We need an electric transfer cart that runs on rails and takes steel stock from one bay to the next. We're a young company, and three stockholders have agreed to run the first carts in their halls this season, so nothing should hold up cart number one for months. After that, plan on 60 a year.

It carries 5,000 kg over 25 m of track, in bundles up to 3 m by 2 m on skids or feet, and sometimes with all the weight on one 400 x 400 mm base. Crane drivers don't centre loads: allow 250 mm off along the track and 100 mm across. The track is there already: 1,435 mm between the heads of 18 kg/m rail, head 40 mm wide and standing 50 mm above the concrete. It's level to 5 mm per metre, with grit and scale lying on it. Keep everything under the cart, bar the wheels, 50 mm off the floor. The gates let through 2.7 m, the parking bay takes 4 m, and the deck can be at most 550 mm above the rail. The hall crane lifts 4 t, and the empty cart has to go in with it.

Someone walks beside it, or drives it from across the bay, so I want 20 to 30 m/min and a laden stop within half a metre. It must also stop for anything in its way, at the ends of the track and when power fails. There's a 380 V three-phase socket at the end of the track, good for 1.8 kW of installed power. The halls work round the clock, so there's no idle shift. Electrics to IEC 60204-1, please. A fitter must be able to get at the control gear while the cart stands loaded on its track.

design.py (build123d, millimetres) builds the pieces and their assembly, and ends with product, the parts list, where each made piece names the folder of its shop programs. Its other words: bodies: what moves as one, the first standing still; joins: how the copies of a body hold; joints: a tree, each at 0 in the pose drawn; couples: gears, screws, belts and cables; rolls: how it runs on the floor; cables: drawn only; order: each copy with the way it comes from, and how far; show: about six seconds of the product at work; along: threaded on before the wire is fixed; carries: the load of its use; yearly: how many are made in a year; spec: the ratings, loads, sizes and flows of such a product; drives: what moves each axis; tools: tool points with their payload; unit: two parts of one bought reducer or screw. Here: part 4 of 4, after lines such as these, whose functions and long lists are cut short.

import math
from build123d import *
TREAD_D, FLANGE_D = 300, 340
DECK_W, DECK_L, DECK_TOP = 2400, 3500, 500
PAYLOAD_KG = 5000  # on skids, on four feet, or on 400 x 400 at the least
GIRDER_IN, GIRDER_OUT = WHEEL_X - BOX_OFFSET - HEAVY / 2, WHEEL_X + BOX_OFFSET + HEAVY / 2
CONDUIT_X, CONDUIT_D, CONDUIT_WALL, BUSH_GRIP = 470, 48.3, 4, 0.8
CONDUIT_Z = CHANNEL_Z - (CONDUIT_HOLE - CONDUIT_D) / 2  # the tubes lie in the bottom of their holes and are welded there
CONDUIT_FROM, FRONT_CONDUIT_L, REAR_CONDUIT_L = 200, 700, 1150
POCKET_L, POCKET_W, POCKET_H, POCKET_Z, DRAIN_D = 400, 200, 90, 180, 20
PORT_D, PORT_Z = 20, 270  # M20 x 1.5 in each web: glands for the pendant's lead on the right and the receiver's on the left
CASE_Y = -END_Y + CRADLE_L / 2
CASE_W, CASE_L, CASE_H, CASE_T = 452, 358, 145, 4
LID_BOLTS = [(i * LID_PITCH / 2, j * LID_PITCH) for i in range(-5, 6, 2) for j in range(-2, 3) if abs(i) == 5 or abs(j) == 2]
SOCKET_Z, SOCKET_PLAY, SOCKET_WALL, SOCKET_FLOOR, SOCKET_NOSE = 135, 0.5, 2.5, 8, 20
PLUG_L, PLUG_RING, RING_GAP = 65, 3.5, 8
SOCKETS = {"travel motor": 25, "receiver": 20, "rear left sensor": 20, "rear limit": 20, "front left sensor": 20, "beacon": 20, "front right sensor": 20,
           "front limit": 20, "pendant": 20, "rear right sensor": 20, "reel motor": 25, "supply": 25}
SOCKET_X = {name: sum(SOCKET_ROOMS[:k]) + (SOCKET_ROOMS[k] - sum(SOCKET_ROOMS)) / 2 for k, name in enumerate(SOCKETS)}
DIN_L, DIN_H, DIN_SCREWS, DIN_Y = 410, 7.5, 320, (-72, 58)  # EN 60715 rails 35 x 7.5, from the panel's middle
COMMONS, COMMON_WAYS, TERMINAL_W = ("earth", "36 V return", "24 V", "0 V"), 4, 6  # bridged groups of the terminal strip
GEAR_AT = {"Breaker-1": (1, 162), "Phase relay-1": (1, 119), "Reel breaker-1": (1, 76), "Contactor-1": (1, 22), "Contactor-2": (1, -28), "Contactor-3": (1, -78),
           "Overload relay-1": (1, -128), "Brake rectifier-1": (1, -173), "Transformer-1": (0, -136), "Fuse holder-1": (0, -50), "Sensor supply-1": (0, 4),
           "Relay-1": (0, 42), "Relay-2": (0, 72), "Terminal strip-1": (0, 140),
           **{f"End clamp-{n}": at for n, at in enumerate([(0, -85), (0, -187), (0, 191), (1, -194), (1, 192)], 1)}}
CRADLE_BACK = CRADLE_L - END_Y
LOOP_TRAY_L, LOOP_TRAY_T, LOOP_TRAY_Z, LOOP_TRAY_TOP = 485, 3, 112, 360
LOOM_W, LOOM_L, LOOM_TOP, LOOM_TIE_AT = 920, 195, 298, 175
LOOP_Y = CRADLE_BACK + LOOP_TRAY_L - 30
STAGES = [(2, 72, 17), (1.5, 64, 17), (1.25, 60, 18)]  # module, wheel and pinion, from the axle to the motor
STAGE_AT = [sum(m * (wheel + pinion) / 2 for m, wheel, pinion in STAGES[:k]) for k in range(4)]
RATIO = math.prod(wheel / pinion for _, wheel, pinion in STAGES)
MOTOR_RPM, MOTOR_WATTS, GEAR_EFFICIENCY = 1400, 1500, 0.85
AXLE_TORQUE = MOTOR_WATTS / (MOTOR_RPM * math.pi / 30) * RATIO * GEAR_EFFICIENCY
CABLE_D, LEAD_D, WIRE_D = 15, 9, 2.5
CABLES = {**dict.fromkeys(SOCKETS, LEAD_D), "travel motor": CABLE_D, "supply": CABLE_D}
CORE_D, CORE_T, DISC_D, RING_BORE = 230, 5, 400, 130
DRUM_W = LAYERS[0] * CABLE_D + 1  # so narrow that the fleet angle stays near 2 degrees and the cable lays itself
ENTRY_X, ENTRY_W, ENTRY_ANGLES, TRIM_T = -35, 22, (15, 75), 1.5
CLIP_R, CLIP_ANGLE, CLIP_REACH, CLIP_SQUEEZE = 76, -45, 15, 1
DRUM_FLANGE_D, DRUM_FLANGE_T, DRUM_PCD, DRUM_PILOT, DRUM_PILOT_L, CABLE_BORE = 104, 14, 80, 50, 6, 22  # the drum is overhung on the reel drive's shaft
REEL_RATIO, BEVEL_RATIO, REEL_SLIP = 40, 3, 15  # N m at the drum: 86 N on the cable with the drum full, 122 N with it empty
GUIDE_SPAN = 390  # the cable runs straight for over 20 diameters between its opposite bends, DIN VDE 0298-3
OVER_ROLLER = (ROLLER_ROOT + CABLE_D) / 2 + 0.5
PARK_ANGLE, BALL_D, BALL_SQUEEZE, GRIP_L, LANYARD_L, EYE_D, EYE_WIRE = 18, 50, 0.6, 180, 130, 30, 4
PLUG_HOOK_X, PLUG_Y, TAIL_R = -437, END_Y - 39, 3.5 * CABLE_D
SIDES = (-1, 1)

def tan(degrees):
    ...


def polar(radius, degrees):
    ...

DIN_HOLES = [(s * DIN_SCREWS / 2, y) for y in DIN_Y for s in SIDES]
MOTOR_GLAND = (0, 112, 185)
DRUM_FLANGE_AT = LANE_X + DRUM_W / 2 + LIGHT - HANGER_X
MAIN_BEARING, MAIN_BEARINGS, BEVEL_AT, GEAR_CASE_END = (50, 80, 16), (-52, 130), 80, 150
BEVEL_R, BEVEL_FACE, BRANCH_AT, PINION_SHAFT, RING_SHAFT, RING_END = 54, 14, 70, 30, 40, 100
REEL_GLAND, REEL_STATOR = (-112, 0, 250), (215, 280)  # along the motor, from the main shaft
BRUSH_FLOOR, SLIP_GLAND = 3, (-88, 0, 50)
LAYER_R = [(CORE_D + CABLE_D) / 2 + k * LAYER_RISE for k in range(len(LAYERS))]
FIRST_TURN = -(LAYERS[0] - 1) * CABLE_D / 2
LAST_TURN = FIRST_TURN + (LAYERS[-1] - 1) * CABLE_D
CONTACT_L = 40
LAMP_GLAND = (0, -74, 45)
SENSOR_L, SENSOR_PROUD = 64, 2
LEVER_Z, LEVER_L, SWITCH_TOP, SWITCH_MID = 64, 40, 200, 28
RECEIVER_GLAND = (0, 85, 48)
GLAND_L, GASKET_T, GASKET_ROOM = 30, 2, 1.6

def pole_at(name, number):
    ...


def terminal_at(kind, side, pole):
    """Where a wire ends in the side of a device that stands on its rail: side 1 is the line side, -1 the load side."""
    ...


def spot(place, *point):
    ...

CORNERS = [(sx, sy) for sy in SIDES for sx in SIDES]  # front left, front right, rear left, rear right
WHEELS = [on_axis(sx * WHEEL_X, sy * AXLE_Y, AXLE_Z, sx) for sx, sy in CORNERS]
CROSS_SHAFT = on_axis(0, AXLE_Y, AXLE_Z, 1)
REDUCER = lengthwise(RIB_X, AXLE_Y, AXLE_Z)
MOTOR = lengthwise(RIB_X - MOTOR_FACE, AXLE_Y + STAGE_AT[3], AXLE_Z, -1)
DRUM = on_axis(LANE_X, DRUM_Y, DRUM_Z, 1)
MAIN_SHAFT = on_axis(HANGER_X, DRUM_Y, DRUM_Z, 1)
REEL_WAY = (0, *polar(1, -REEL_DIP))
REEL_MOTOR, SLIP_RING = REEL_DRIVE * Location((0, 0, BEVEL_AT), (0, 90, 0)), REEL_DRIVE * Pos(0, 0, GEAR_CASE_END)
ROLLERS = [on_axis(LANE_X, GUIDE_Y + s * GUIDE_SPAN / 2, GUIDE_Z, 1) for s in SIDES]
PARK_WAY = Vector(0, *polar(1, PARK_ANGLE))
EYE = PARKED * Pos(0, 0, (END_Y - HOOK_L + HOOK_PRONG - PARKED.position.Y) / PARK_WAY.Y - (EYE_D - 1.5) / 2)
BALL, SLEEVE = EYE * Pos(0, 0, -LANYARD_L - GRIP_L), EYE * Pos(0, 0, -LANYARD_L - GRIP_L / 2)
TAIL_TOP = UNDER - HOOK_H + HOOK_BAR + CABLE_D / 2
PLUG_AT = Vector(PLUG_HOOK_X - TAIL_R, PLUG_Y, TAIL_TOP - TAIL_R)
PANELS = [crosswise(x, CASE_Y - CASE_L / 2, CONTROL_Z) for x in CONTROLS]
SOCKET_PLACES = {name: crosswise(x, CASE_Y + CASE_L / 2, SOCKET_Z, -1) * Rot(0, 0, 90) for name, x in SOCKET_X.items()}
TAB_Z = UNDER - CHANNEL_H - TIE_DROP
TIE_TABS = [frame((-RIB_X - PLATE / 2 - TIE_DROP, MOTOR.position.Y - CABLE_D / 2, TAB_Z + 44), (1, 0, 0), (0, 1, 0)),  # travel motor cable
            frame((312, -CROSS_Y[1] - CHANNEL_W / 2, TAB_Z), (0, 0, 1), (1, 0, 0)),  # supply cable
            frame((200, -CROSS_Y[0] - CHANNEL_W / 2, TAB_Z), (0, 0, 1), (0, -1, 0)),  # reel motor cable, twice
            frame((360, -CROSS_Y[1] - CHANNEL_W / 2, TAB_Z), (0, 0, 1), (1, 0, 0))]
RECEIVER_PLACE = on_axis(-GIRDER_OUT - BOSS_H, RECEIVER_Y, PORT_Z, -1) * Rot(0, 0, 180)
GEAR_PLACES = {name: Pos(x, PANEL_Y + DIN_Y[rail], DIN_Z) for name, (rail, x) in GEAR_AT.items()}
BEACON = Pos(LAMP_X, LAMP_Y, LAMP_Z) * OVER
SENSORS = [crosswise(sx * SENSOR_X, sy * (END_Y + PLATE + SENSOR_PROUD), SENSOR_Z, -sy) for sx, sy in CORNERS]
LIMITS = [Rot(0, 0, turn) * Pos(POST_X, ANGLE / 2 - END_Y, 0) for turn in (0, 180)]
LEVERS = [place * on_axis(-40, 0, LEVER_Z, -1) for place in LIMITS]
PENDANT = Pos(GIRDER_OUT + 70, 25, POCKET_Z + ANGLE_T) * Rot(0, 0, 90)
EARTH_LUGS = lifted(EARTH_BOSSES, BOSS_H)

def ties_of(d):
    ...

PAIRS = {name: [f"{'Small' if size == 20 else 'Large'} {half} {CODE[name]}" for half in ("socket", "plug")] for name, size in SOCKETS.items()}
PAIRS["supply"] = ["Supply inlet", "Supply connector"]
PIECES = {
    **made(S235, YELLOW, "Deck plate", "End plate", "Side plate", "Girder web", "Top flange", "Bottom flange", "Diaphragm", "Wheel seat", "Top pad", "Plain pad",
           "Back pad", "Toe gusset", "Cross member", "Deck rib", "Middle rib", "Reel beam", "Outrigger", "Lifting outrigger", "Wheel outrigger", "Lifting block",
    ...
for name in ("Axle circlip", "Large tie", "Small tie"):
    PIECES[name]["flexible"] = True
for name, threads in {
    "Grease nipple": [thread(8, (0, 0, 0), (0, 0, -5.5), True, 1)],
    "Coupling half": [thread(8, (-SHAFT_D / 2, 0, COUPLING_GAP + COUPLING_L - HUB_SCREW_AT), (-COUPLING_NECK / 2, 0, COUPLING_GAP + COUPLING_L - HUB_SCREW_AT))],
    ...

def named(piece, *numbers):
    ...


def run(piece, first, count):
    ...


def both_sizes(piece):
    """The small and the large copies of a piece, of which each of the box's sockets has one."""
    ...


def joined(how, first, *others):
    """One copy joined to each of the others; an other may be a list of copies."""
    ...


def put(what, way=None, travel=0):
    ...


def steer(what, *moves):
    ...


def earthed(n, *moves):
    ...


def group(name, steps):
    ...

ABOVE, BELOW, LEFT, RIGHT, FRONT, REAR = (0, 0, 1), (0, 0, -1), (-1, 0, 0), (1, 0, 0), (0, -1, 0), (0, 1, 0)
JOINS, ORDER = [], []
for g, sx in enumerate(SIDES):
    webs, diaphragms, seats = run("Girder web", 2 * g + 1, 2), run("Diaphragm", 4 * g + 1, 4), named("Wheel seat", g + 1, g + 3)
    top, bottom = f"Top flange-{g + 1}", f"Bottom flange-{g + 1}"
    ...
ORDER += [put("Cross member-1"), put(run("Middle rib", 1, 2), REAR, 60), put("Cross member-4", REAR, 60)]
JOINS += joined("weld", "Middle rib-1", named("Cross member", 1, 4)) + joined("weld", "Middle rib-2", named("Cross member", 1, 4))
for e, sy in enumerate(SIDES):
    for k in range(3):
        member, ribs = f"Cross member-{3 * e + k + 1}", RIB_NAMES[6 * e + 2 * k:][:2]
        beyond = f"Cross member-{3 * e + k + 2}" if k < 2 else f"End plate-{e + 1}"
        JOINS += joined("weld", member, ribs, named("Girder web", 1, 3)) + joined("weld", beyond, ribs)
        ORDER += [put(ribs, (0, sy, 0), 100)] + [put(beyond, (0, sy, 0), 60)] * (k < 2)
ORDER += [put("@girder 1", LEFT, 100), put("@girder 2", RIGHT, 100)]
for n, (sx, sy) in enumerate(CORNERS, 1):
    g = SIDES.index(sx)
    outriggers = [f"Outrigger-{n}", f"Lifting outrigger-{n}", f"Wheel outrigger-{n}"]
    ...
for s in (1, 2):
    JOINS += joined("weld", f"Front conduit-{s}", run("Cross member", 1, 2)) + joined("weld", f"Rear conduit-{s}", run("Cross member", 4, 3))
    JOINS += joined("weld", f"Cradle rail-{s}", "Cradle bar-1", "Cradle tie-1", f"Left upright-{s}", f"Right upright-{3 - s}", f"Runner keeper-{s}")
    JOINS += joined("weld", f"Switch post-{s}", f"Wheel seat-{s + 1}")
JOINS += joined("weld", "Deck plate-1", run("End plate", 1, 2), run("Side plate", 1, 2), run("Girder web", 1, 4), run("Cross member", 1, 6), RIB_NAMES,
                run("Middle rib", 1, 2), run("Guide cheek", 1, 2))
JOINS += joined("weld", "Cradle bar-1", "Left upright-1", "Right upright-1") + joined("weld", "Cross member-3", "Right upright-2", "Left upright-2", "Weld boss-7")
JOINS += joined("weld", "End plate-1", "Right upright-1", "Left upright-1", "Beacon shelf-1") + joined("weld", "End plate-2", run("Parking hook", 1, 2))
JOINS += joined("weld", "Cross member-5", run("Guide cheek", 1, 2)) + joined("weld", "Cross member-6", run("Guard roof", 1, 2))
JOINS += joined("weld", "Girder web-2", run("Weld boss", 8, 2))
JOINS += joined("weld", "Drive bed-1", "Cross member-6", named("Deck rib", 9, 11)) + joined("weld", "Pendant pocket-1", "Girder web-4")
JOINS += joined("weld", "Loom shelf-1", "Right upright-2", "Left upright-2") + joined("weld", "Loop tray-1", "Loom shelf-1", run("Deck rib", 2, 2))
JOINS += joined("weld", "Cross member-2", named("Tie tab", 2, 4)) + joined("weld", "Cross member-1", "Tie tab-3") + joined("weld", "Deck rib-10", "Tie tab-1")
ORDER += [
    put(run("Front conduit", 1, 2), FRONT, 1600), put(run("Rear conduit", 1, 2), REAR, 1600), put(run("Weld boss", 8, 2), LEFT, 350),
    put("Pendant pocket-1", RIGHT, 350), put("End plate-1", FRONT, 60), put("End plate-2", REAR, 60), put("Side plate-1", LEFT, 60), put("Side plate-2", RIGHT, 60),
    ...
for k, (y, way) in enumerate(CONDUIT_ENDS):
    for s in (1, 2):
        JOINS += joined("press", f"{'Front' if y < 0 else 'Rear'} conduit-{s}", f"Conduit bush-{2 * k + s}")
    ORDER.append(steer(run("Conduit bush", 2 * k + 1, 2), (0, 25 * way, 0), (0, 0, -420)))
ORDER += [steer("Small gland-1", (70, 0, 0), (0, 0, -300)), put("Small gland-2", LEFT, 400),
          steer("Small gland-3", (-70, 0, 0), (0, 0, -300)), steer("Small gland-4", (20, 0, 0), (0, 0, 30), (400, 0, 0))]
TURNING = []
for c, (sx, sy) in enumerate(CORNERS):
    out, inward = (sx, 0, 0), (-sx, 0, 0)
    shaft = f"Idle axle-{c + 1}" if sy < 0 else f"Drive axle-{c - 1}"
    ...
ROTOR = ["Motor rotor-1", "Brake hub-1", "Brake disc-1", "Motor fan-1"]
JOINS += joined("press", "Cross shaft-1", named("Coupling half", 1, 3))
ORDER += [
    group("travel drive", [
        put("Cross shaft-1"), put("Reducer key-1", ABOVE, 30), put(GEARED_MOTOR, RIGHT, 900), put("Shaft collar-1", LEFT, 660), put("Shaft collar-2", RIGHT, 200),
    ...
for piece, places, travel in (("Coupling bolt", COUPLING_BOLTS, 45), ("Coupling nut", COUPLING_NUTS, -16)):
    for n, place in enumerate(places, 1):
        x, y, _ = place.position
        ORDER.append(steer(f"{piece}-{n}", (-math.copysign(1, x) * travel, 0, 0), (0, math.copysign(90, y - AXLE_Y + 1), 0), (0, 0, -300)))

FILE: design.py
for n, sy in enumerate(SIDES * 2, 1):
    ends = run("Guard end", 2 * n - 1, 2)
    JOINS += joined("weld", f"Guard half-{n}", ends)
    ORDER += [group(f"guard {n}", [put(f"Guard half-{n}"), put(ends[0], (-sy, 0, 0), 30), put(ends[1], (sy, 0, 0), 30)]),
              steer(f"@guard {n}", (0, sy * 130, 0), (0, 0, -330)), put(run("Guard screw", 2 * n - 1, 2), BELOW, 330)]

# ---------------------------------------------------------------- reel and guide
REEL_UNIT = ["Reel gear case-1", "Reel drive output-1", *run("Reel bearing", 1, 2), "Reel drive case-1", "Reel pinion-1", "Hysteresis disc-1", "Reel motor rotor-1",
             "Reel motor stator-1", "Slip ring cover-1", "Brush holder-1", "Slip rings-1"]
THROUGH_RING = (20, 0, 0), (0, *polar(-CLIP_R - 5, 90 + CLIP_ANGLE)), (-120, 0, 0)
JOINS += joined("weld", "Drum core-1", "Drum disc-1", "Drum ring-1") + joined("snap", "Slot grommet-1", "Drum core-1") + joined("clamp", "Stop ball-1", "Cable grip-1")
JOINS += joined("snap", "Pin clip-1", "Roller pin-1") + joined("snap", "Pin clip-2", "Roller pin-2")
ORDER += [
    group("drum", [put("Drum core-1"), put("Drum disc-1", RIGHT, 40), put("Drum ring-1", LEFT, 40), put("Slot grommet-1", (0, *polar(1, 90 + sum(ENTRY_ANGLES) / 2)), 110),
                   {"put": ["Cable coil-1"], "in_place": "wound"}, steer("Cable clip-1", *THROUGH_RING), put("Clip screw-1", LEFT, 30), steer("Clip nut-1", *THROUGH_RING)]),
    group("reel", [put("Reel hanger-1"), put(REEL_UNIT, RIGHT, 120), put(run("M8 washer", 5, 4), RIGHT, 300), put(run("Unit screw", 1, 4), RIGHT, 300),
                   put("@drum", LEFT, 40), put(run("M8 washer", 1, 4), LEFT, 150), put(run("Drum bolt", 1, 4), LEFT, 150), put("Large gland-1", LEFT, 150)]),
    put("@reel", BELOW, 480), put(run("M12 washer", 5, 4), RIGHT, 330), put(run("Hanger bolt", 1, 4), RIGHT, 330),
    put(run("Guide roller", 1, 2), BELOW, 330), put(run("Roller pin", 1, 2), LEFT, 80), steer(run("Pin clip", 1, 2), (0, 0, -40), (0, 0, -250))]

# ---------------------------------------------------------------- control box, beacon, sensors and switches
JOINS += joined("weld", "Box body-1", "Box flange-1", run("Box runner", 1, 2), run("Weld boss", 1, 6)) + joined("weld", "Lid cap-1", "Lid flange-1")
JOINS += [[name, f"Mounting rail-{rail + 1}", "clamp" if "clamp" in name else "snap"] for name, (rail, _) in GEAR_AT.items()]
JOINS += joined("rests", "Pendant-1", "Pendant pocket-1") + joined("rests", "Radio handset-1", "Pendant pocket-1")
LARGE_TIES, SMALL_TIES = run("Large tie", 1, len(ties_of(CABLE_D)) + 2), run("Small tie", 1, len(ties_of(LEAD_D)) + 2)  # the last two of each are on tabs
JOINS += joined("tie", "Loom shelf-1", SMALL_TIES[:-2], LARGE_TIES[:-2])
JOINS += [[f"Tie tab-{n}", tie, "tie"] for n, tie in enumerate(LARGE_TIES[-2:] + SMALL_TIES[-2:], 1)]
ORDER += [
    *earthed(3, (0, 150, 0), (0, 0, -180), (0, -800, 0)), {"put": SMALL_TIES + LARGE_TIES, "in_place": "tied"},
    group("lid", [put("Lid flange-1"), put("Lid cap-1", ABOVE, 40)]),
    # The box is wired and shut on the bench; the cables have no steps here
    group("control box", [
        put("Box body-1"), put(run("Weld boss", 1, 5), ABOVE, 160), put("Weld boss-6", REAR, 30), put(run("Box runner", 1, 2), BELOW, 30), put("Box flange-1", ABOVE, 30),
        put(both_sizes("gasket"), REAR, 30), put([f"{fixed}-1" for fixed, _ in PAIRS.values()], REAR, 30), put(both_sizes("socket nut"), FRONT, 15),
        put(run("Legend plate", 1, 3), FRONT, 30),
        *[put([f"{name} body-1", f"{name} {part}-1"], FRONT, 30) for name, part in (("Selector", "knob"), ("Start", "button"), ("Stop", "button"))],
        put(["Selector contacts-1", "Start contacts-1", "Stop contacts-1"], REAR, 20), put("Mounting plate-1", ABOVE, 160), put(run("Plate screw", 1, 4), ABOVE, 160),
        *earthed(1, (0, 0, 160)), *earthed(2, (0, 30, 0)),
        put(run("Mounting rail", 1, len(DIN_Y)), ABOVE, 160), put(run("Rail screw", 1, len(DIN_HOLES)), ABOVE, 160),
        *[steer(name, (math.copysign(DIN_L / 2 + 5, x) - x, 0, 0), (0, 0, 160)) for name, (_, x) in GEAR_AT.items() if "clamp" in name],
        put([name for name in GEAR_AT if not name.startswith(("Terminal", "End"))], ABOVE, 160),
        put(["Terminal strip-1", *run("Current bar", 1, len(COMMONS))], ABOVE, 160),
        put("Lid seal-1", ABOVE, 30), put("@lid", ABOVE, 30), put(run("Lid screw", 1, len(LID_BOLTS)), ABOVE, 40)]),
    put("@control box", FRONT, 900), put(run("Runner stop", 1, 2), BELOW, 30),
    *[steer(run(piece, first, 2), (0, 0, 30), (0, -100, 0)) for piece, first in (("M8 washer", 9), ("Box screw", 1))],
    steer([f"{free}-1" for _, free in PAIRS.values()], (0, LOOP_TRAY_L + 40, 0), (0, 0, -160)),
    *[put([f"Sensor housing-{n}", f"Sensor optics-{n}"], (0, sy, 0), 90) for n, (_, sy) in enumerate(CORNERS, 1)],
    *[put(run("Sensor screw", 2 * n + 1, 2), (-sx, 0, 0), 25) for n, (sx, _) in enumerate(CORNERS)],
    put(["Beacon base-1", "Beacon lens-1", "Beacon cage-1"], BELOW, 200), put(run("Beacon screw", 1, 4), BELOW, 25),
    put(["Limit switch-1", "Limit lever-1"], FRONT, 80), put(["Limit switch-2", "Limit lever-2"], REAR, 80),
    put(run("Switch screw", 1, 2), RIGHT, 25), put(run("Switch screw", 3, 2), LEFT, 25),
    put("Radio receiver-1", LEFT, 350), put(run("Receiver screw", 1, 2), LEFT, 350), steer(["Pendant-1", "Radio handset-1"], (0, 0, 95), (400, 0, 0)),
    steer("Cable grip-1", (0, 0, 45), (0, -60, 0), (0, 0, -320)), steer("Stop ball-1", PARK_WAY * -40, (0, 0, -200)), put("Supply plug-1", BELOW, 350)]


# ================================================================ cables
def bends(d, corners):
    """Points and headings of straight runs through corners, with bends of three and a half diameters."""
    points = [Vector(c) for c in corners]
    ways = [(b - a).normalized() for a, b in zip(points, points[1:])]
    through = [(points[0], ways[0])]
    for point, before, after in zip(points[1:-1], ways, ways[1:]):
        back = 3.5 * d * tan(before.get_angle(after) / 2)
        through += [(point - before * back, before), (point + after * back, after)]
    return [*through, (points[-1], ways[-1])]


def cable(d, through, finish="black rubber"):
    return {"d": d, "finish": finish, "through": [["frame", list(point), list(way)] for point, way in through]}


def loop(d, end):
    """From the shelf round the rolling loop, along the tray's floor and up to a point on the box's back."""
    x, top, floor = end.X, LOOM_TOP + d / 2, LOOP_TRAY_Z + LOOP_TRAY_T + d / 2
    r = (top - floor) / 2
    return [((x, LOOP_Y - r, top), REAR), ((x, LOOP_Y, top - r), BELOW), ((x, LOOP_Y - r, floor), FRONT), ((x, end.Y + 170, floor), FRONT), (end, FRONT)]


def to_box(name, corners, entry_x, lane):
    """Ends a cable's corners: onto the shelf at entry_x, across in its lane, through its tie and round its loop to its plug."""
    x, d = SOCKET_X[name], CABLES[name]
    y, z = LOOM_LANE - lane * CABLE_D, LOOM_TOP + d / 2
    edge = CRADLE_BACK + LOOM_L if Vector(corners[-1]).Y > y else CRADLE_BACK - 60
    onto = [(entry_x, edge, z)] * (abs(Vector(corners[-1]).X - entry_x) > CABLE_D)
    return cable(d, bends(d, [*corners, *onto, (entry_x, y, z), (x, y, z), (x, CRADLE_BACK + LOOM_L, z)]) + loop(d, Vector(x, BACK_Y + PLUG_L - 10, SOCKET_Z)))


def in_conduit(side, lane, *ys):
    """Points in one of the four lanes of the conduits on that side."""
    across, up = ((0, -10), (-11, 3), (0, 12), (11, 3))[lane]
    return [(side * CONDUIT_X + across, y, CONDUIT_Z + up) for y in ys]


def at_tab(n, d, along=0):
    return spot(TIE_TABS[n - 1], 0, along, d / 2)


MOUTH_FRONT, MOUTH_MIDDLE, MOUTH_REAR = -CONDUIT_FROM - FRONT_CONDUIT_L - 45, 90 - CONDUIT_FROM, CONDUIT_FROM + REAR_CONDUIT_L + 45
SENSOR_ENDS = [spot(place, 0, 0, -SENSOR_L - 14) for place in SENSORS]
LIMIT_ENDS = [spot(place, -SWITCH_MID, 0, SWITCH_TOP) for place in LIMITS]
MOTOR_END, REEL_END, SLIP_END = spot(MOTOR, *MOTOR_GLAND), spot(REEL_MOTOR, *REEL_GLAND), spot(SLIP_RING, *SLIP_GLAND)
LAMP_END, PENDANT_END, RECEIVER_END = spot(BEACON, *LAMP_GLAND), spot(PENDANT, -145, 0, 27), spot(RECEIVER_PLACE, *RECEIVER_GLAND)
BACK_Y = CASE_Y + CASE_L / 2
LOOM_LANE = CRADLE_BACK + LOOM_TIE_AT - 4 * CABLE_D  # the first of the lanes in which the cables cross the shelf


def pendant_hank(turns=3, inset=16):
    """The pendant's 3.5 m lead as it lies round the pocket's walls."""
    near, far, end = GIRDER_OUT + inset, GIRDER_OUT + POCKET_W - inset, POCKET_L / 2 - inset
    corners = [(PENDANT_END.X, -end), *[(far, -end), (far, end), (near, end), (near, -end)] * turns, (far, -end)]
    return [PENDANT_END, *[(x, y, PENDANT_END.Z + k * (LEAD_D + 1) / 4) for k, (x, y) in enumerate(corners)], (far, 0, PORT_Z)]


SLIP_TURN, MOTOR_RISE = SLIP_END - Vector(REEL_WAY) * 4 * CABLE_D, at_tab(1, CABLE_D) + Vector(0, 0, 4 * CABLE_D)
SUPPLY_X, REEL_X = at_tab(2, CABLE_D).X, at_tab(4, LEAD_D).X
CART_CABLES = [
    to_box("supply", [SLIP_END, SLIP_TURN, (SUPPLY_X, SLIP_TURN.Y, TAB_Z), at_tab(2, CABLE_D, 30)], SUPPLY_X, 0),
    to_box("reel motor", [REEL_END, REEL_END + Vector(60, 0, 0), at_tab(3, LEAD_D, 60), (REEL_X, at_tab(3, LEAD_D).Y, TAB_Z), at_tab(4, LEAD_D, 30)], REEL_X, 1),
    to_box("rear right sensor", [SENSOR_ENDS[3], SENSOR_ENDS[3] + Vector(0, -70, 0), *in_conduit(1, 2, MOUTH_REAR + 30, MOUTH_FRONT)], 410, 2),
    to_box("pendant", [*pendant_hank(), (GIRDER_IN - 80, 0, PORT_Z), *in_conduit(1, 3, MOUTH_MIDDLE, MOUTH_FRONT)], 440, 3),
    to_box("front limit", [LIMIT_ENDS[0], LIMIT_ENDS[0] + Vector(0, 0, 31), (470, -1660, 235), (450, -1500, 250)], 400, 4),
    to_box("front right sensor", [SENSOR_ENDS[1], SENSOR_ENDS[1] + Vector(0, 70, 0)], 370, 5),
    to_box("beacon", [LAMP_END, LAMP_END + Vector(0, 80, 0)], 335, 6),
    to_box("travel motor", [MOTOR_END, (MOTOR_RISE.X, MOTOR_END.Y, MOTOR_END.Z), MOTOR_RISE, *in_conduit(-1, 0, MOTOR_END.Y, MOUTH_FRONT)], -380, 0),
    to_box("receiver", [RECEIVER_END, (RECEIVER_END.X, 0, PORT_Z), (-440, 0, PORT_Z), (-440, -30, 400), *in_conduit(-1, 3, MOUTH_MIDDLE - 30, MOUTH_FRONT - 45)], -405, 1),
    to_box("rear left sensor", [SENSOR_ENDS[2], SENSOR_ENDS[2] + Vector(0, -70, 0), *in_conduit(-1, 2, MOUTH_REAR + 80, MOUTH_FRONT - 45)], -425, 2),
    to_box("rear limit", [LIMIT_ENDS[1], LIMIT_ENDS[1] + Vector(0, 0, 36), (-560, 1600, 250), *in_conduit(-1, 1, MOUTH_REAR, MOUTH_FRONT)], -445, 3),
    to_box("front left sensor", [SENSOR_ENDS[0], SENSOR_ENDS[0] + Vector(0, 70, 0)], -400, 4),
]


def on_roller(n, degrees, way):
    """A point of the cable in a roller's groove, this far round from +Y; way 1 runs counterclockwise as seen from +X."""
    return ROLLERS[n].position + Vector(0, *polar(OVER_ROLLER, degrees)), (0, *polar(way, degrees + 90))


# The trailing cable: off the drum's underside, over the first roller, down between the two, and from under the second through ball and grip to its plug.
# At work the grip's eye hangs on an anchor beside the socket, so that the plug bears no pull, and up to 25 m lie on the floor; where the socket is in
# mid-track, both lie in a covered pit. It is drawn wound in throughout
TO_ROLLER = ROLLERS[0].position - DRUM.position
CLIMB = math.degrees(math.asin((LAYER_R[-1] + OVER_ROLLER) / TO_ROLLER.length) + math.atan2(TO_ROLLER.Z, TO_ROLLER.Y))
THROAT = math.degrees(math.acos(2 * OVER_ROLLER / GUIDE_SPAN))
TAIL = bends(CABLE_D, [SLEEVE.position, spot(EYE, 0, 0, 25 - LANYARD_L), (PLUG_HOOK_X + 3 * CABLE_D, PLUG_Y, TAIL_TOP), (PLUG_AT.X, PLUG_Y, TAIL_TOP), PLUG_AT])
TRAILING = {"d": CABLE_D, "finish": "black rubber", "through": [[body, list(point), list(way)] for body, points in (
    ("frame", [(DRUM.position + Vector(LAST_TURN, *polar(LAYER_R[-1], CLIMB - 90)), (0, *polar(1, CLIMB))), on_roller(0, 90 + CLIMB, -1), on_roller(0, 75, -1),
               on_roller(0, THROAT, -1), on_roller(1, 180 + THROAT, 1), on_roller(1, 260, 1), on_roller(1, PARK_ANGLE - 90, 1)]),
    ("grip", TAIL[:1]), ("frame", TAIL[1:-2]), ("plug", TAIL[-1:])) for point, way in points]}


def on_drum(radius, degrees, x, dive=0, drift=0):
    """A point of the cable's inner end, heading round the drum against its winding; dive leans it toward the axis."""
    place = DRUM * Rot(0, 0, degrees)
    point = spot(place, radius, 0, x)
    return ["drum", list(point), list((spot(place, radius - tan(dive), -1, x + drift) - point).normalized())]


# Its inner end: through the core, under the clip, and through the gland and the hollow shaft to the slip rings
CLIP_X = (CABLE_D - DRUM_W) / 2
INNER_END = {"d": CABLE_D, "finish": "black rubber", "through": [
    on_drum(LAYER_R[0], 120, FIRST_TURN), on_drum(LAYER_R[0] + TRIM_T, ENTRY_ANGLES[1] + 3, ENTRY_X), on_drum(CORE_D / 2 - CABLE_D - 1, ENTRY_ANGLES[0], ENTRY_X, 20),
    on_drum(CLIP_R + CLIP_REACH, CLIP_ANGLE, CLIP_X), on_drum(100, -85, CLIP_X), on_drum(80, -125, CLIP_X, 38), on_drum(25, -170, -24, 70, 2),
    *[["drum", list(spot(MAIN_SHAFT, 0, 0, z)), RIGHT] for z in (DRUM_FLANGE_AT - DRUM_PILOT_L - GLAND_L, GEAR_CASE_END + RING_END - 10)]]}


# A wire's end is a point and the way in which the wire leaves it
def line(device, pole):
    return spot(GEAR_PLACES[device], *terminal_at(device[:-2], 1, pole)), REAR


def load(device, pole):
    return spot(GEAR_PLACES[device], *terminal_at(device[:-2], -1, pole)), FRONT


def common(name, way):
    return (line, load)[way % 2]("Terminal strip-1", COMMONS.index(name) * COMMON_WAYS + way // 2)


def core(name, number):
    """One pin of that cable's socket."""
    return spot(SOCKET_PLACES[name], *pole_at(name, number), -11), FRONT


def contact(control, number):
    return spot(PANELS[control], 9 * (number % 3 - 1), 18, 8 + 12 * (number // 3) - CASE_T - CONTACT_L), ABOVE


def wire(ends, z, colour):
    """Straight out of both terminals for the length of a ferrule, up, and across at height z."""
    (a, a_out), (b, b_out) = [(point, point + Vector(way) * 24 * (way != ABOVE)) for point, way in ends]
    corners = [a, a_out, Vector(a_out.X, a_out.Y, z), Vector(b_out.X, b_out.Y, z), b_out, b]
    return cable(WIRE_D, bends(WIRE_D, [c for k, c in enumerate(corners) if k == 0 or c != corners[k - 1]]), colour)


MAIN, FORWARD, REVERSE = named("Contactor", 1, 2, 3)
BREAKER, OVERLOAD, FUSES, TRANSFORMER = "Breaker-1", "Overload relay-1", "Fuse holder-1", "Transformer-1"
SUPPLY, RECTIFIER, PHASES, REEL_BREAKER = "Sensor supply-1", "Brake rectifier-1", "Phase relay-1", "Reel breaker-1"
AUX = 3  # the terminal pair after the three poles of overload relay and reel breaker
MAKE, BREAK, COIL = 3, 4, 5  # those of a contactor: 13-14, 21-22 and A1-A2
POWER_WIRES = [pair for k in range(3) for pair in (
    (core("supply", k), line(BREAKER, k)), (load(BREAKER, k), line(PHASES, k)), (line(PHASES, k), line(MAIN, k)), (load(MAIN, k), line(FORWARD, k)),
    (line(FORWARD, k), line(REVERSE, k)), (load(FORWARD, k), line(OVERLOAD, k)), (load(REVERSE, 2 - k), line(OVERLOAD, k)), (load(OVERLOAD, k), core("travel motor", k)),
    (load(MAIN, k), line(REEL_BREAKER, k)), (load(REEL_BREAKER, k), core("reel motor", k)))] + [pair for k in range(2) for pair in (
    (load(BREAKER, k), line(FUSES, k)), (load(FUSES, k), line(TRANSFORMER, k)), (load(OVERLOAD, k), line(RECTIFIER, k)), (load(RECTIFIER, k), core("travel motor", 4 + k)))]
STOP_CHAIN = [
    (load(TRANSFORMER, 0), line(FUSES, 2)), (load(FUSES, 2), contact(2, 0)), (contact(2, 2), core("pendant", 0)), (core("pendant", 1), line(OVERLOAD, AUX)),
    (load(OVERLOAD, AUX), line(REEL_BREAKER, AUX)), (load(REEL_BREAKER, AUX), load(PHASES, 2)),
    (load(PHASES, 0), contact(0, 3)), (load(PHASES, 0), core("receiver", 2)), (contact(0, 5), contact(1, 0)), (core("receiver", 3), line(MAIN, MAKE)),
    (contact(1, 0), line(MAIN, MAKE)), (contact(1, 2), load(MAIN, MAKE)), (load(MAIN, MAKE), line(MAIN, COIL))]
CONTROL_WIRES = [
    (contact(1, 2), contact(0, 1)), (contact(0, 0), core("pendant", 2)), (contact(0, 2), core("receiver", 4)), (line(MAIN, COIL), core("beacon", 0)),
    (load(FUSES, 2), line(SUPPLY, 0)), (line(SUPPLY, 0), core("receiver", 0)), (load(SUPPLY, 0), common("24 V", 1))] + [
    pair for k, (end, own, other) in enumerate((("front", FORWARD, REVERSE), ("rear", REVERSE, FORWARD))) for pair in (
        (core("pendant", 3 + k), line(f"Relay-{k + 1}", 0)), (core("receiver", 5 + k), line(f"Relay-{k + 1}", 0)), (load(f"Relay-{k + 1}", 0), core(f"{end} limit", 0)),
        (core(f"{end} limit", 1), line(other, BREAK)), (load(other, BREAK), line(own, COIL)), (common("24 V", 2 * k), core(f"{end} left sensor", 0)),
        (core(f"{end} left sensor", 2), core(f"{end} right sensor", 0)), (core(f"{end} right sensor", 2), line(f"Relay-{k + 1}", 1)))]
RETURN_WIRES = [(end, common(name, way)) for name, ends in {
    "36 V return": [load(MAIN, COIL), load(TRANSFORMER, 1), load(FORWARD, COIL), line(SUPPLY, 1), load(REVERSE, COIL), core("beacon", 1), core("receiver", 1)],
    "0 V": [load(SUPPLY, 1), load("Relay-1", 1), load("Relay-2", 1), *[core(name, 1) for name in SOCKETS if "sensor" in name]]}.items() for way, end in enumerate(ends)]
EARTH_WIRES = [(end, common("earth", way)) for way, end in enumerate([
    core("supply", 3), (spot(EARTH_LUGS[0], 16, 0, 5), ABOVE), core("travel motor", 3), core("reel motor", 3),
    *[common(name, 2 * COMMON_WAYS - 1) for name in ("36 V return", "0 V")]])]
BOX_WIRES = [wire(ends, low + 3 * (k % 7), colour) for wires, colour, low in (
    (POWER_WIRES, "black plastic", 216), (STOP_CHAIN + CONTROL_WIRES, "red plastic", 238), (RETURN_WIRES, "blue plastic", 258), (EARTH_WIRES, "green plastic", 246))
    for k, ends in enumerate(wires)]

# The earth strap rolls in a loop like the cables, and stays on when the box is drawn out
STRAP_D, STRAP_ENDS = 4, [spot(lug, 20, 0, 3) for lug in EARTH_LUGS[1:]]
STRAP_TOP, STRAP_OVER = LOOM_TOP + STRAP_D / 2, STRAP_ENDS[0] + Vector(0, 0, 25)

EARTH_STRAP = cable(STRAP_D, [
    *bends(STRAP_D, [STRAP_ENDS[1], (0, STRAP_ENDS[1].Y, STRAP_TOP), (0, CRADLE_BACK + LOOM_L, STRAP_TOP)]), *loop(STRAP_D, STRAP_OVER + Vector(0, 20, 0)),
    *bends(STRAP_D, [STRAP_OVER + Vector(0, 20, 0), STRAP_OVER, STRAP_ENDS[0]])[1:]], "green plastic")

AXLE_TURN = 420
DRUM_TURN = AXLE_TURN * FLANGE_D / 2 / LAYER_R[-1]
ROLLER_TURN = AXLE_TURN * FLANGE_D / 2 / OVER_ROLLER


def hinge(name, place, axis=RIGHT, **more):
    return {"name": name, "type": "hinge", "on": "frame", "moves": name, "at": list(place.position), "axis": list(axis), **more}


def on_cable(name, point, axis):
    """For what hangs on the trailing cable, and swings and twists with it."""
    return {"name": name, "type": "ball", "on": "frame", "moves": name, "at": list(point), "axis": list(axis), "slack": True}


def push_button(name, place, **more):
    return {"name": name, "type": "slide", "on": "frame", "moves": name, "at": list(place.position), "axis": list(REAR), "range": [0, 4], **more}


product = {
    "name": "Cable-reel rail transfer cart",
    "yearly": 60,
    "pieces": PIECES,
    "bodies": {
        "frame": ["Deck plate-1"],
        "front left wheel": TURNING[0],
        "front right wheel": TURNING[1],
        "rear axle": [*TURNING[2], *TURNING[3], "Cross shaft-1", "Reducer key-1", "Reducer output-1", *named("Shaft key", 1, 3), *named("Coupling half", 1, 3),
                      *run("Shaft collar", 1, 2), *named("Set screw", 1, 3), *run("Collar screw", 1, 2), *run("Coupling bolt", 1, 12), *run("Coupling nut", 1, 12)],
        "slow shaft": ["Reducer slow shaft-1"],
        "fast shaft": ["Reducer fast shaft-1"],
        "motor rotor": ROTOR,
        "drum": ["Drum core-1", "Drum disc-1", "Drum ring-1", *run("Drum bolt", 1, 4), *run("M8 washer", 1, 4), "Cable coil-1", "Slot grommet-1",
                 "Cable clip-1", "Clip screw-1", "Clip nut-1", "Large gland-1", "Reel drive output-1", "Slip rings-1"],
        "reel pinion": ["Reel pinion-1"],
        "hysteresis disc": ["Hysteresis disc-1"],
        "reel rotor": ["Reel motor rotor-1"],
        "first roller": ["Guide roller-1"],
        "second roller": ["Guide roller-2"],
        "grip": ["Cable grip-1", "Stop ball-1"],
        "plug": ["Supply plug-1"],
        "front limit": ["Limit lever-1"],
        "rear limit": ["Limit lever-2"],
        "selector": ["Selector knob-1"],
        "start": ["Start button-1"],
        "stop": ["Stop button-1"],
    },
    "joins": JOINS,
    "joints": [
        hinge("rear axle", CROSS_SHAFT), hinge("front left wheel", WHEELS[0]), hinge("front right wheel", WHEELS[1]),
        hinge("slow shaft", REDUCER * Pos(STAGE_AT[1], 0)), hinge("fast shaft", REDUCER * Pos(STAGE_AT[2], 0)), hinge("motor rotor", MOTOR),
        hinge("drum", DRUM), *[hinge(name, REEL_MOTOR, REEL_WAY) for name in ("reel pinion", "hysteresis disc", "reel rotor")],
        hinge("first roller", ROLLERS[0]), hinge("second roller", ROLLERS[1]),
        on_cable("grip", SLEEVE.position, PARK_WAY), on_cable("plug", PLUG_AT, ABOVE),
        hinge("front limit", LEVERS[0], range=[-40, 40], holds_by=["Limit lever-1", "Limit switch-1"]),
        hinge("rear limit", LEVERS[1], range=[-40, 40], holds_by=["Limit lever-2", "Limit switch-2"]),
        hinge("selector", PANELS[0], FRONT, range=[0, 90], holds_by=["Selector knob-1", "Selector body-1"]),
        push_button("start", PANELS[1], holds_by=["Start button-1", "Start body-1"]),
        push_button("stop", PANELS[2], holds_by=["Stop button-1", "Stop body-1"]),
    ],
    "couples": [
        {"follows": "slow shaft", "drive": "rear axle", "ratio": -STAGES[0][1] / STAGES[0][2], "between": ["Reducer slow shaft-1", "Reducer output-1"], "unit": True},
        {"follows": "fast shaft", "drive": "slow shaft", "ratio": -STAGES[1][1] / STAGES[1][2], "between": ["Reducer fast shaft-1", "Reducer slow shaft-1"], "unit": True},
        {"follows": "motor rotor", "drive": "fast shaft", "ratio": -STAGES[2][1] / STAGES[2][2], "between": ["Motor rotor-1", "Reducer fast shaft-1"], "unit": True},
        {"follows": "reel pinion", "drive": "drum", "ratio": BEVEL_RATIO, "between": ["Reel pinion-1", "Reel drive output-1"], "unit": True},
        {"follows": "hysteresis disc", "drive": "reel pinion", "ratio": REEL_RATIO / BEVEL_RATIO, "between": ["Hysteresis disc-1", "Reel pinion-1"], "unit": True},
        # The motor only ever turns the winding way; its magnets drag the disc and slip at 15 N m on the drum, also while cable is pulled off.
        {"follows": "reel rotor", "drive": "hysteresis disc", "ratio": 1, "between": ["Reel motor rotor-1", "Hysteresis disc-1"], "unit": True},
    ],
    "drives": [
        {"joint": "rear axle", "by": ["Motor stator-1", "Motor rotor-1"], "rated": round(AXLE_TORQUE), "peak": round(2.2 * AXLE_TORQUE),
         "speed": round(6 * MOTOR_RPM / RATIO), "brake": True},
        {"joint": "drum", "by": ["Reel motor stator-1", "Reel motor rotor-1"], "rated": REEL_SLIP, "peak": REEL_SLIP, "speed": round(6 * MOTOR_RPM / REEL_RATIO)},
    ],
    "tools": [{"on": "Deck plate-1", "at": [0, 0, DECK_TOP], "payload_kg": PAYLOAD_KG}],
    "carries": [{"on": ["Deck plate-1"], "newtons": round(PAYLOAD_KG * 9.81)}],
    "rolls": {"along": list(FRONT), "driven_by": "rear axle",
              "wheels": [["front left wheel", "Wheel-1"], ["front right wheel", "Wheel-2"], ["rear axle", "Wheel-3", "Wheel-4"]]},
    # 380 V, 3 phases and earth, 10 A: plug, trailing cable 4 x 2.5, slip rings, supply cable, breaker, phase relay, main contactor.
    #   Travel motor (3.7 A, 22 A at start): forward or reverse contactor, overload relay, travel motor cable 7 x 1.5.
    #   Reel motor (0.6 A): reel breaker, reel motor cable 4 x 0.75.
    # 170 V DC, 0.3 A: brake rectifier, fed behind the reversing contactors; two cores of the travel motor cable to the brake coil.
    # 36 V, 2.8 A: transformer and fuse. In series with the main contactor's coil, which the start button closes and its own make contact holds, lie the stop button,
    #   the pendant's stop key, the contacts of overload relay, reel breaker and phase relay, and the receiver's stop relay, which drops on the handset's stop key
    #   or on loss of signal and which the selector bridges only at "pendant"; any one of them cuts both motors and drops the brake.
    #   The overload relay resets itself when it has cooled; the cart then waits for the start button.
    #   The selector feeds pendant or receiver; each direction then passes its sensor relay, its limit switch and the other contactor's break contact.
    #   The beacon is lit with the main contactor. Pendant, receiver, limit switches and beacon each have a cable of their own.
    # 24 V DC, 1 A: sensor supply; the two obstacle sensors of each end, each on its own cable, hold that end's relay. There is no encoder.
    # Earth: the supply's fourth core goes to a boss in the box and on to both motors; a strap bonds the box to the frame.
    #   The 36 V return and 0 V are each linked to earth, and every coil lies on them with one end, so all contacts are on the live side (IEC 60204-1, 9.4.3.1):
    #   the first chafe to the frame blows the 4 A fuse or pulls the 24 V down, and the cart stops.
    # Every cable ends in a coded plug on the box's back. The supply comes in by an inlet with pins, so that its live cable has the sleeves; the motors' sockets have sleeves.
    "cables": [TRAILING, INNER_END, *CART_CABLES, *BOX_WIRES, EARTH_STRAP],
    "order": ORDER,
    "show": [
        {"move": {"start": 4}, "seconds": 0.3},
        {"move": {"start": 0}, "light": True, "seconds": 0.3},
        {"move": {"rear axle": AXLE_TURN, "drum": DRUM_TURN, "first roller": -ROLLER_TURN, "second roller": ROLLER_TURN}, "seconds": 2.7},
        {"move": {"front limit": 30}, "seconds": 0.4},
        {"move": {"rear axle": 0, "drum": 0, "first roller": 0, "second roller": 0, "front limit": 0}, "seconds": 2.7},
    ],
    "spec": {
        "size": [DECK_W, DECK_L, DECK_TOP],
        "grams": 3500000,
        "volts": 380,
        "watts": 1800,
    },
}
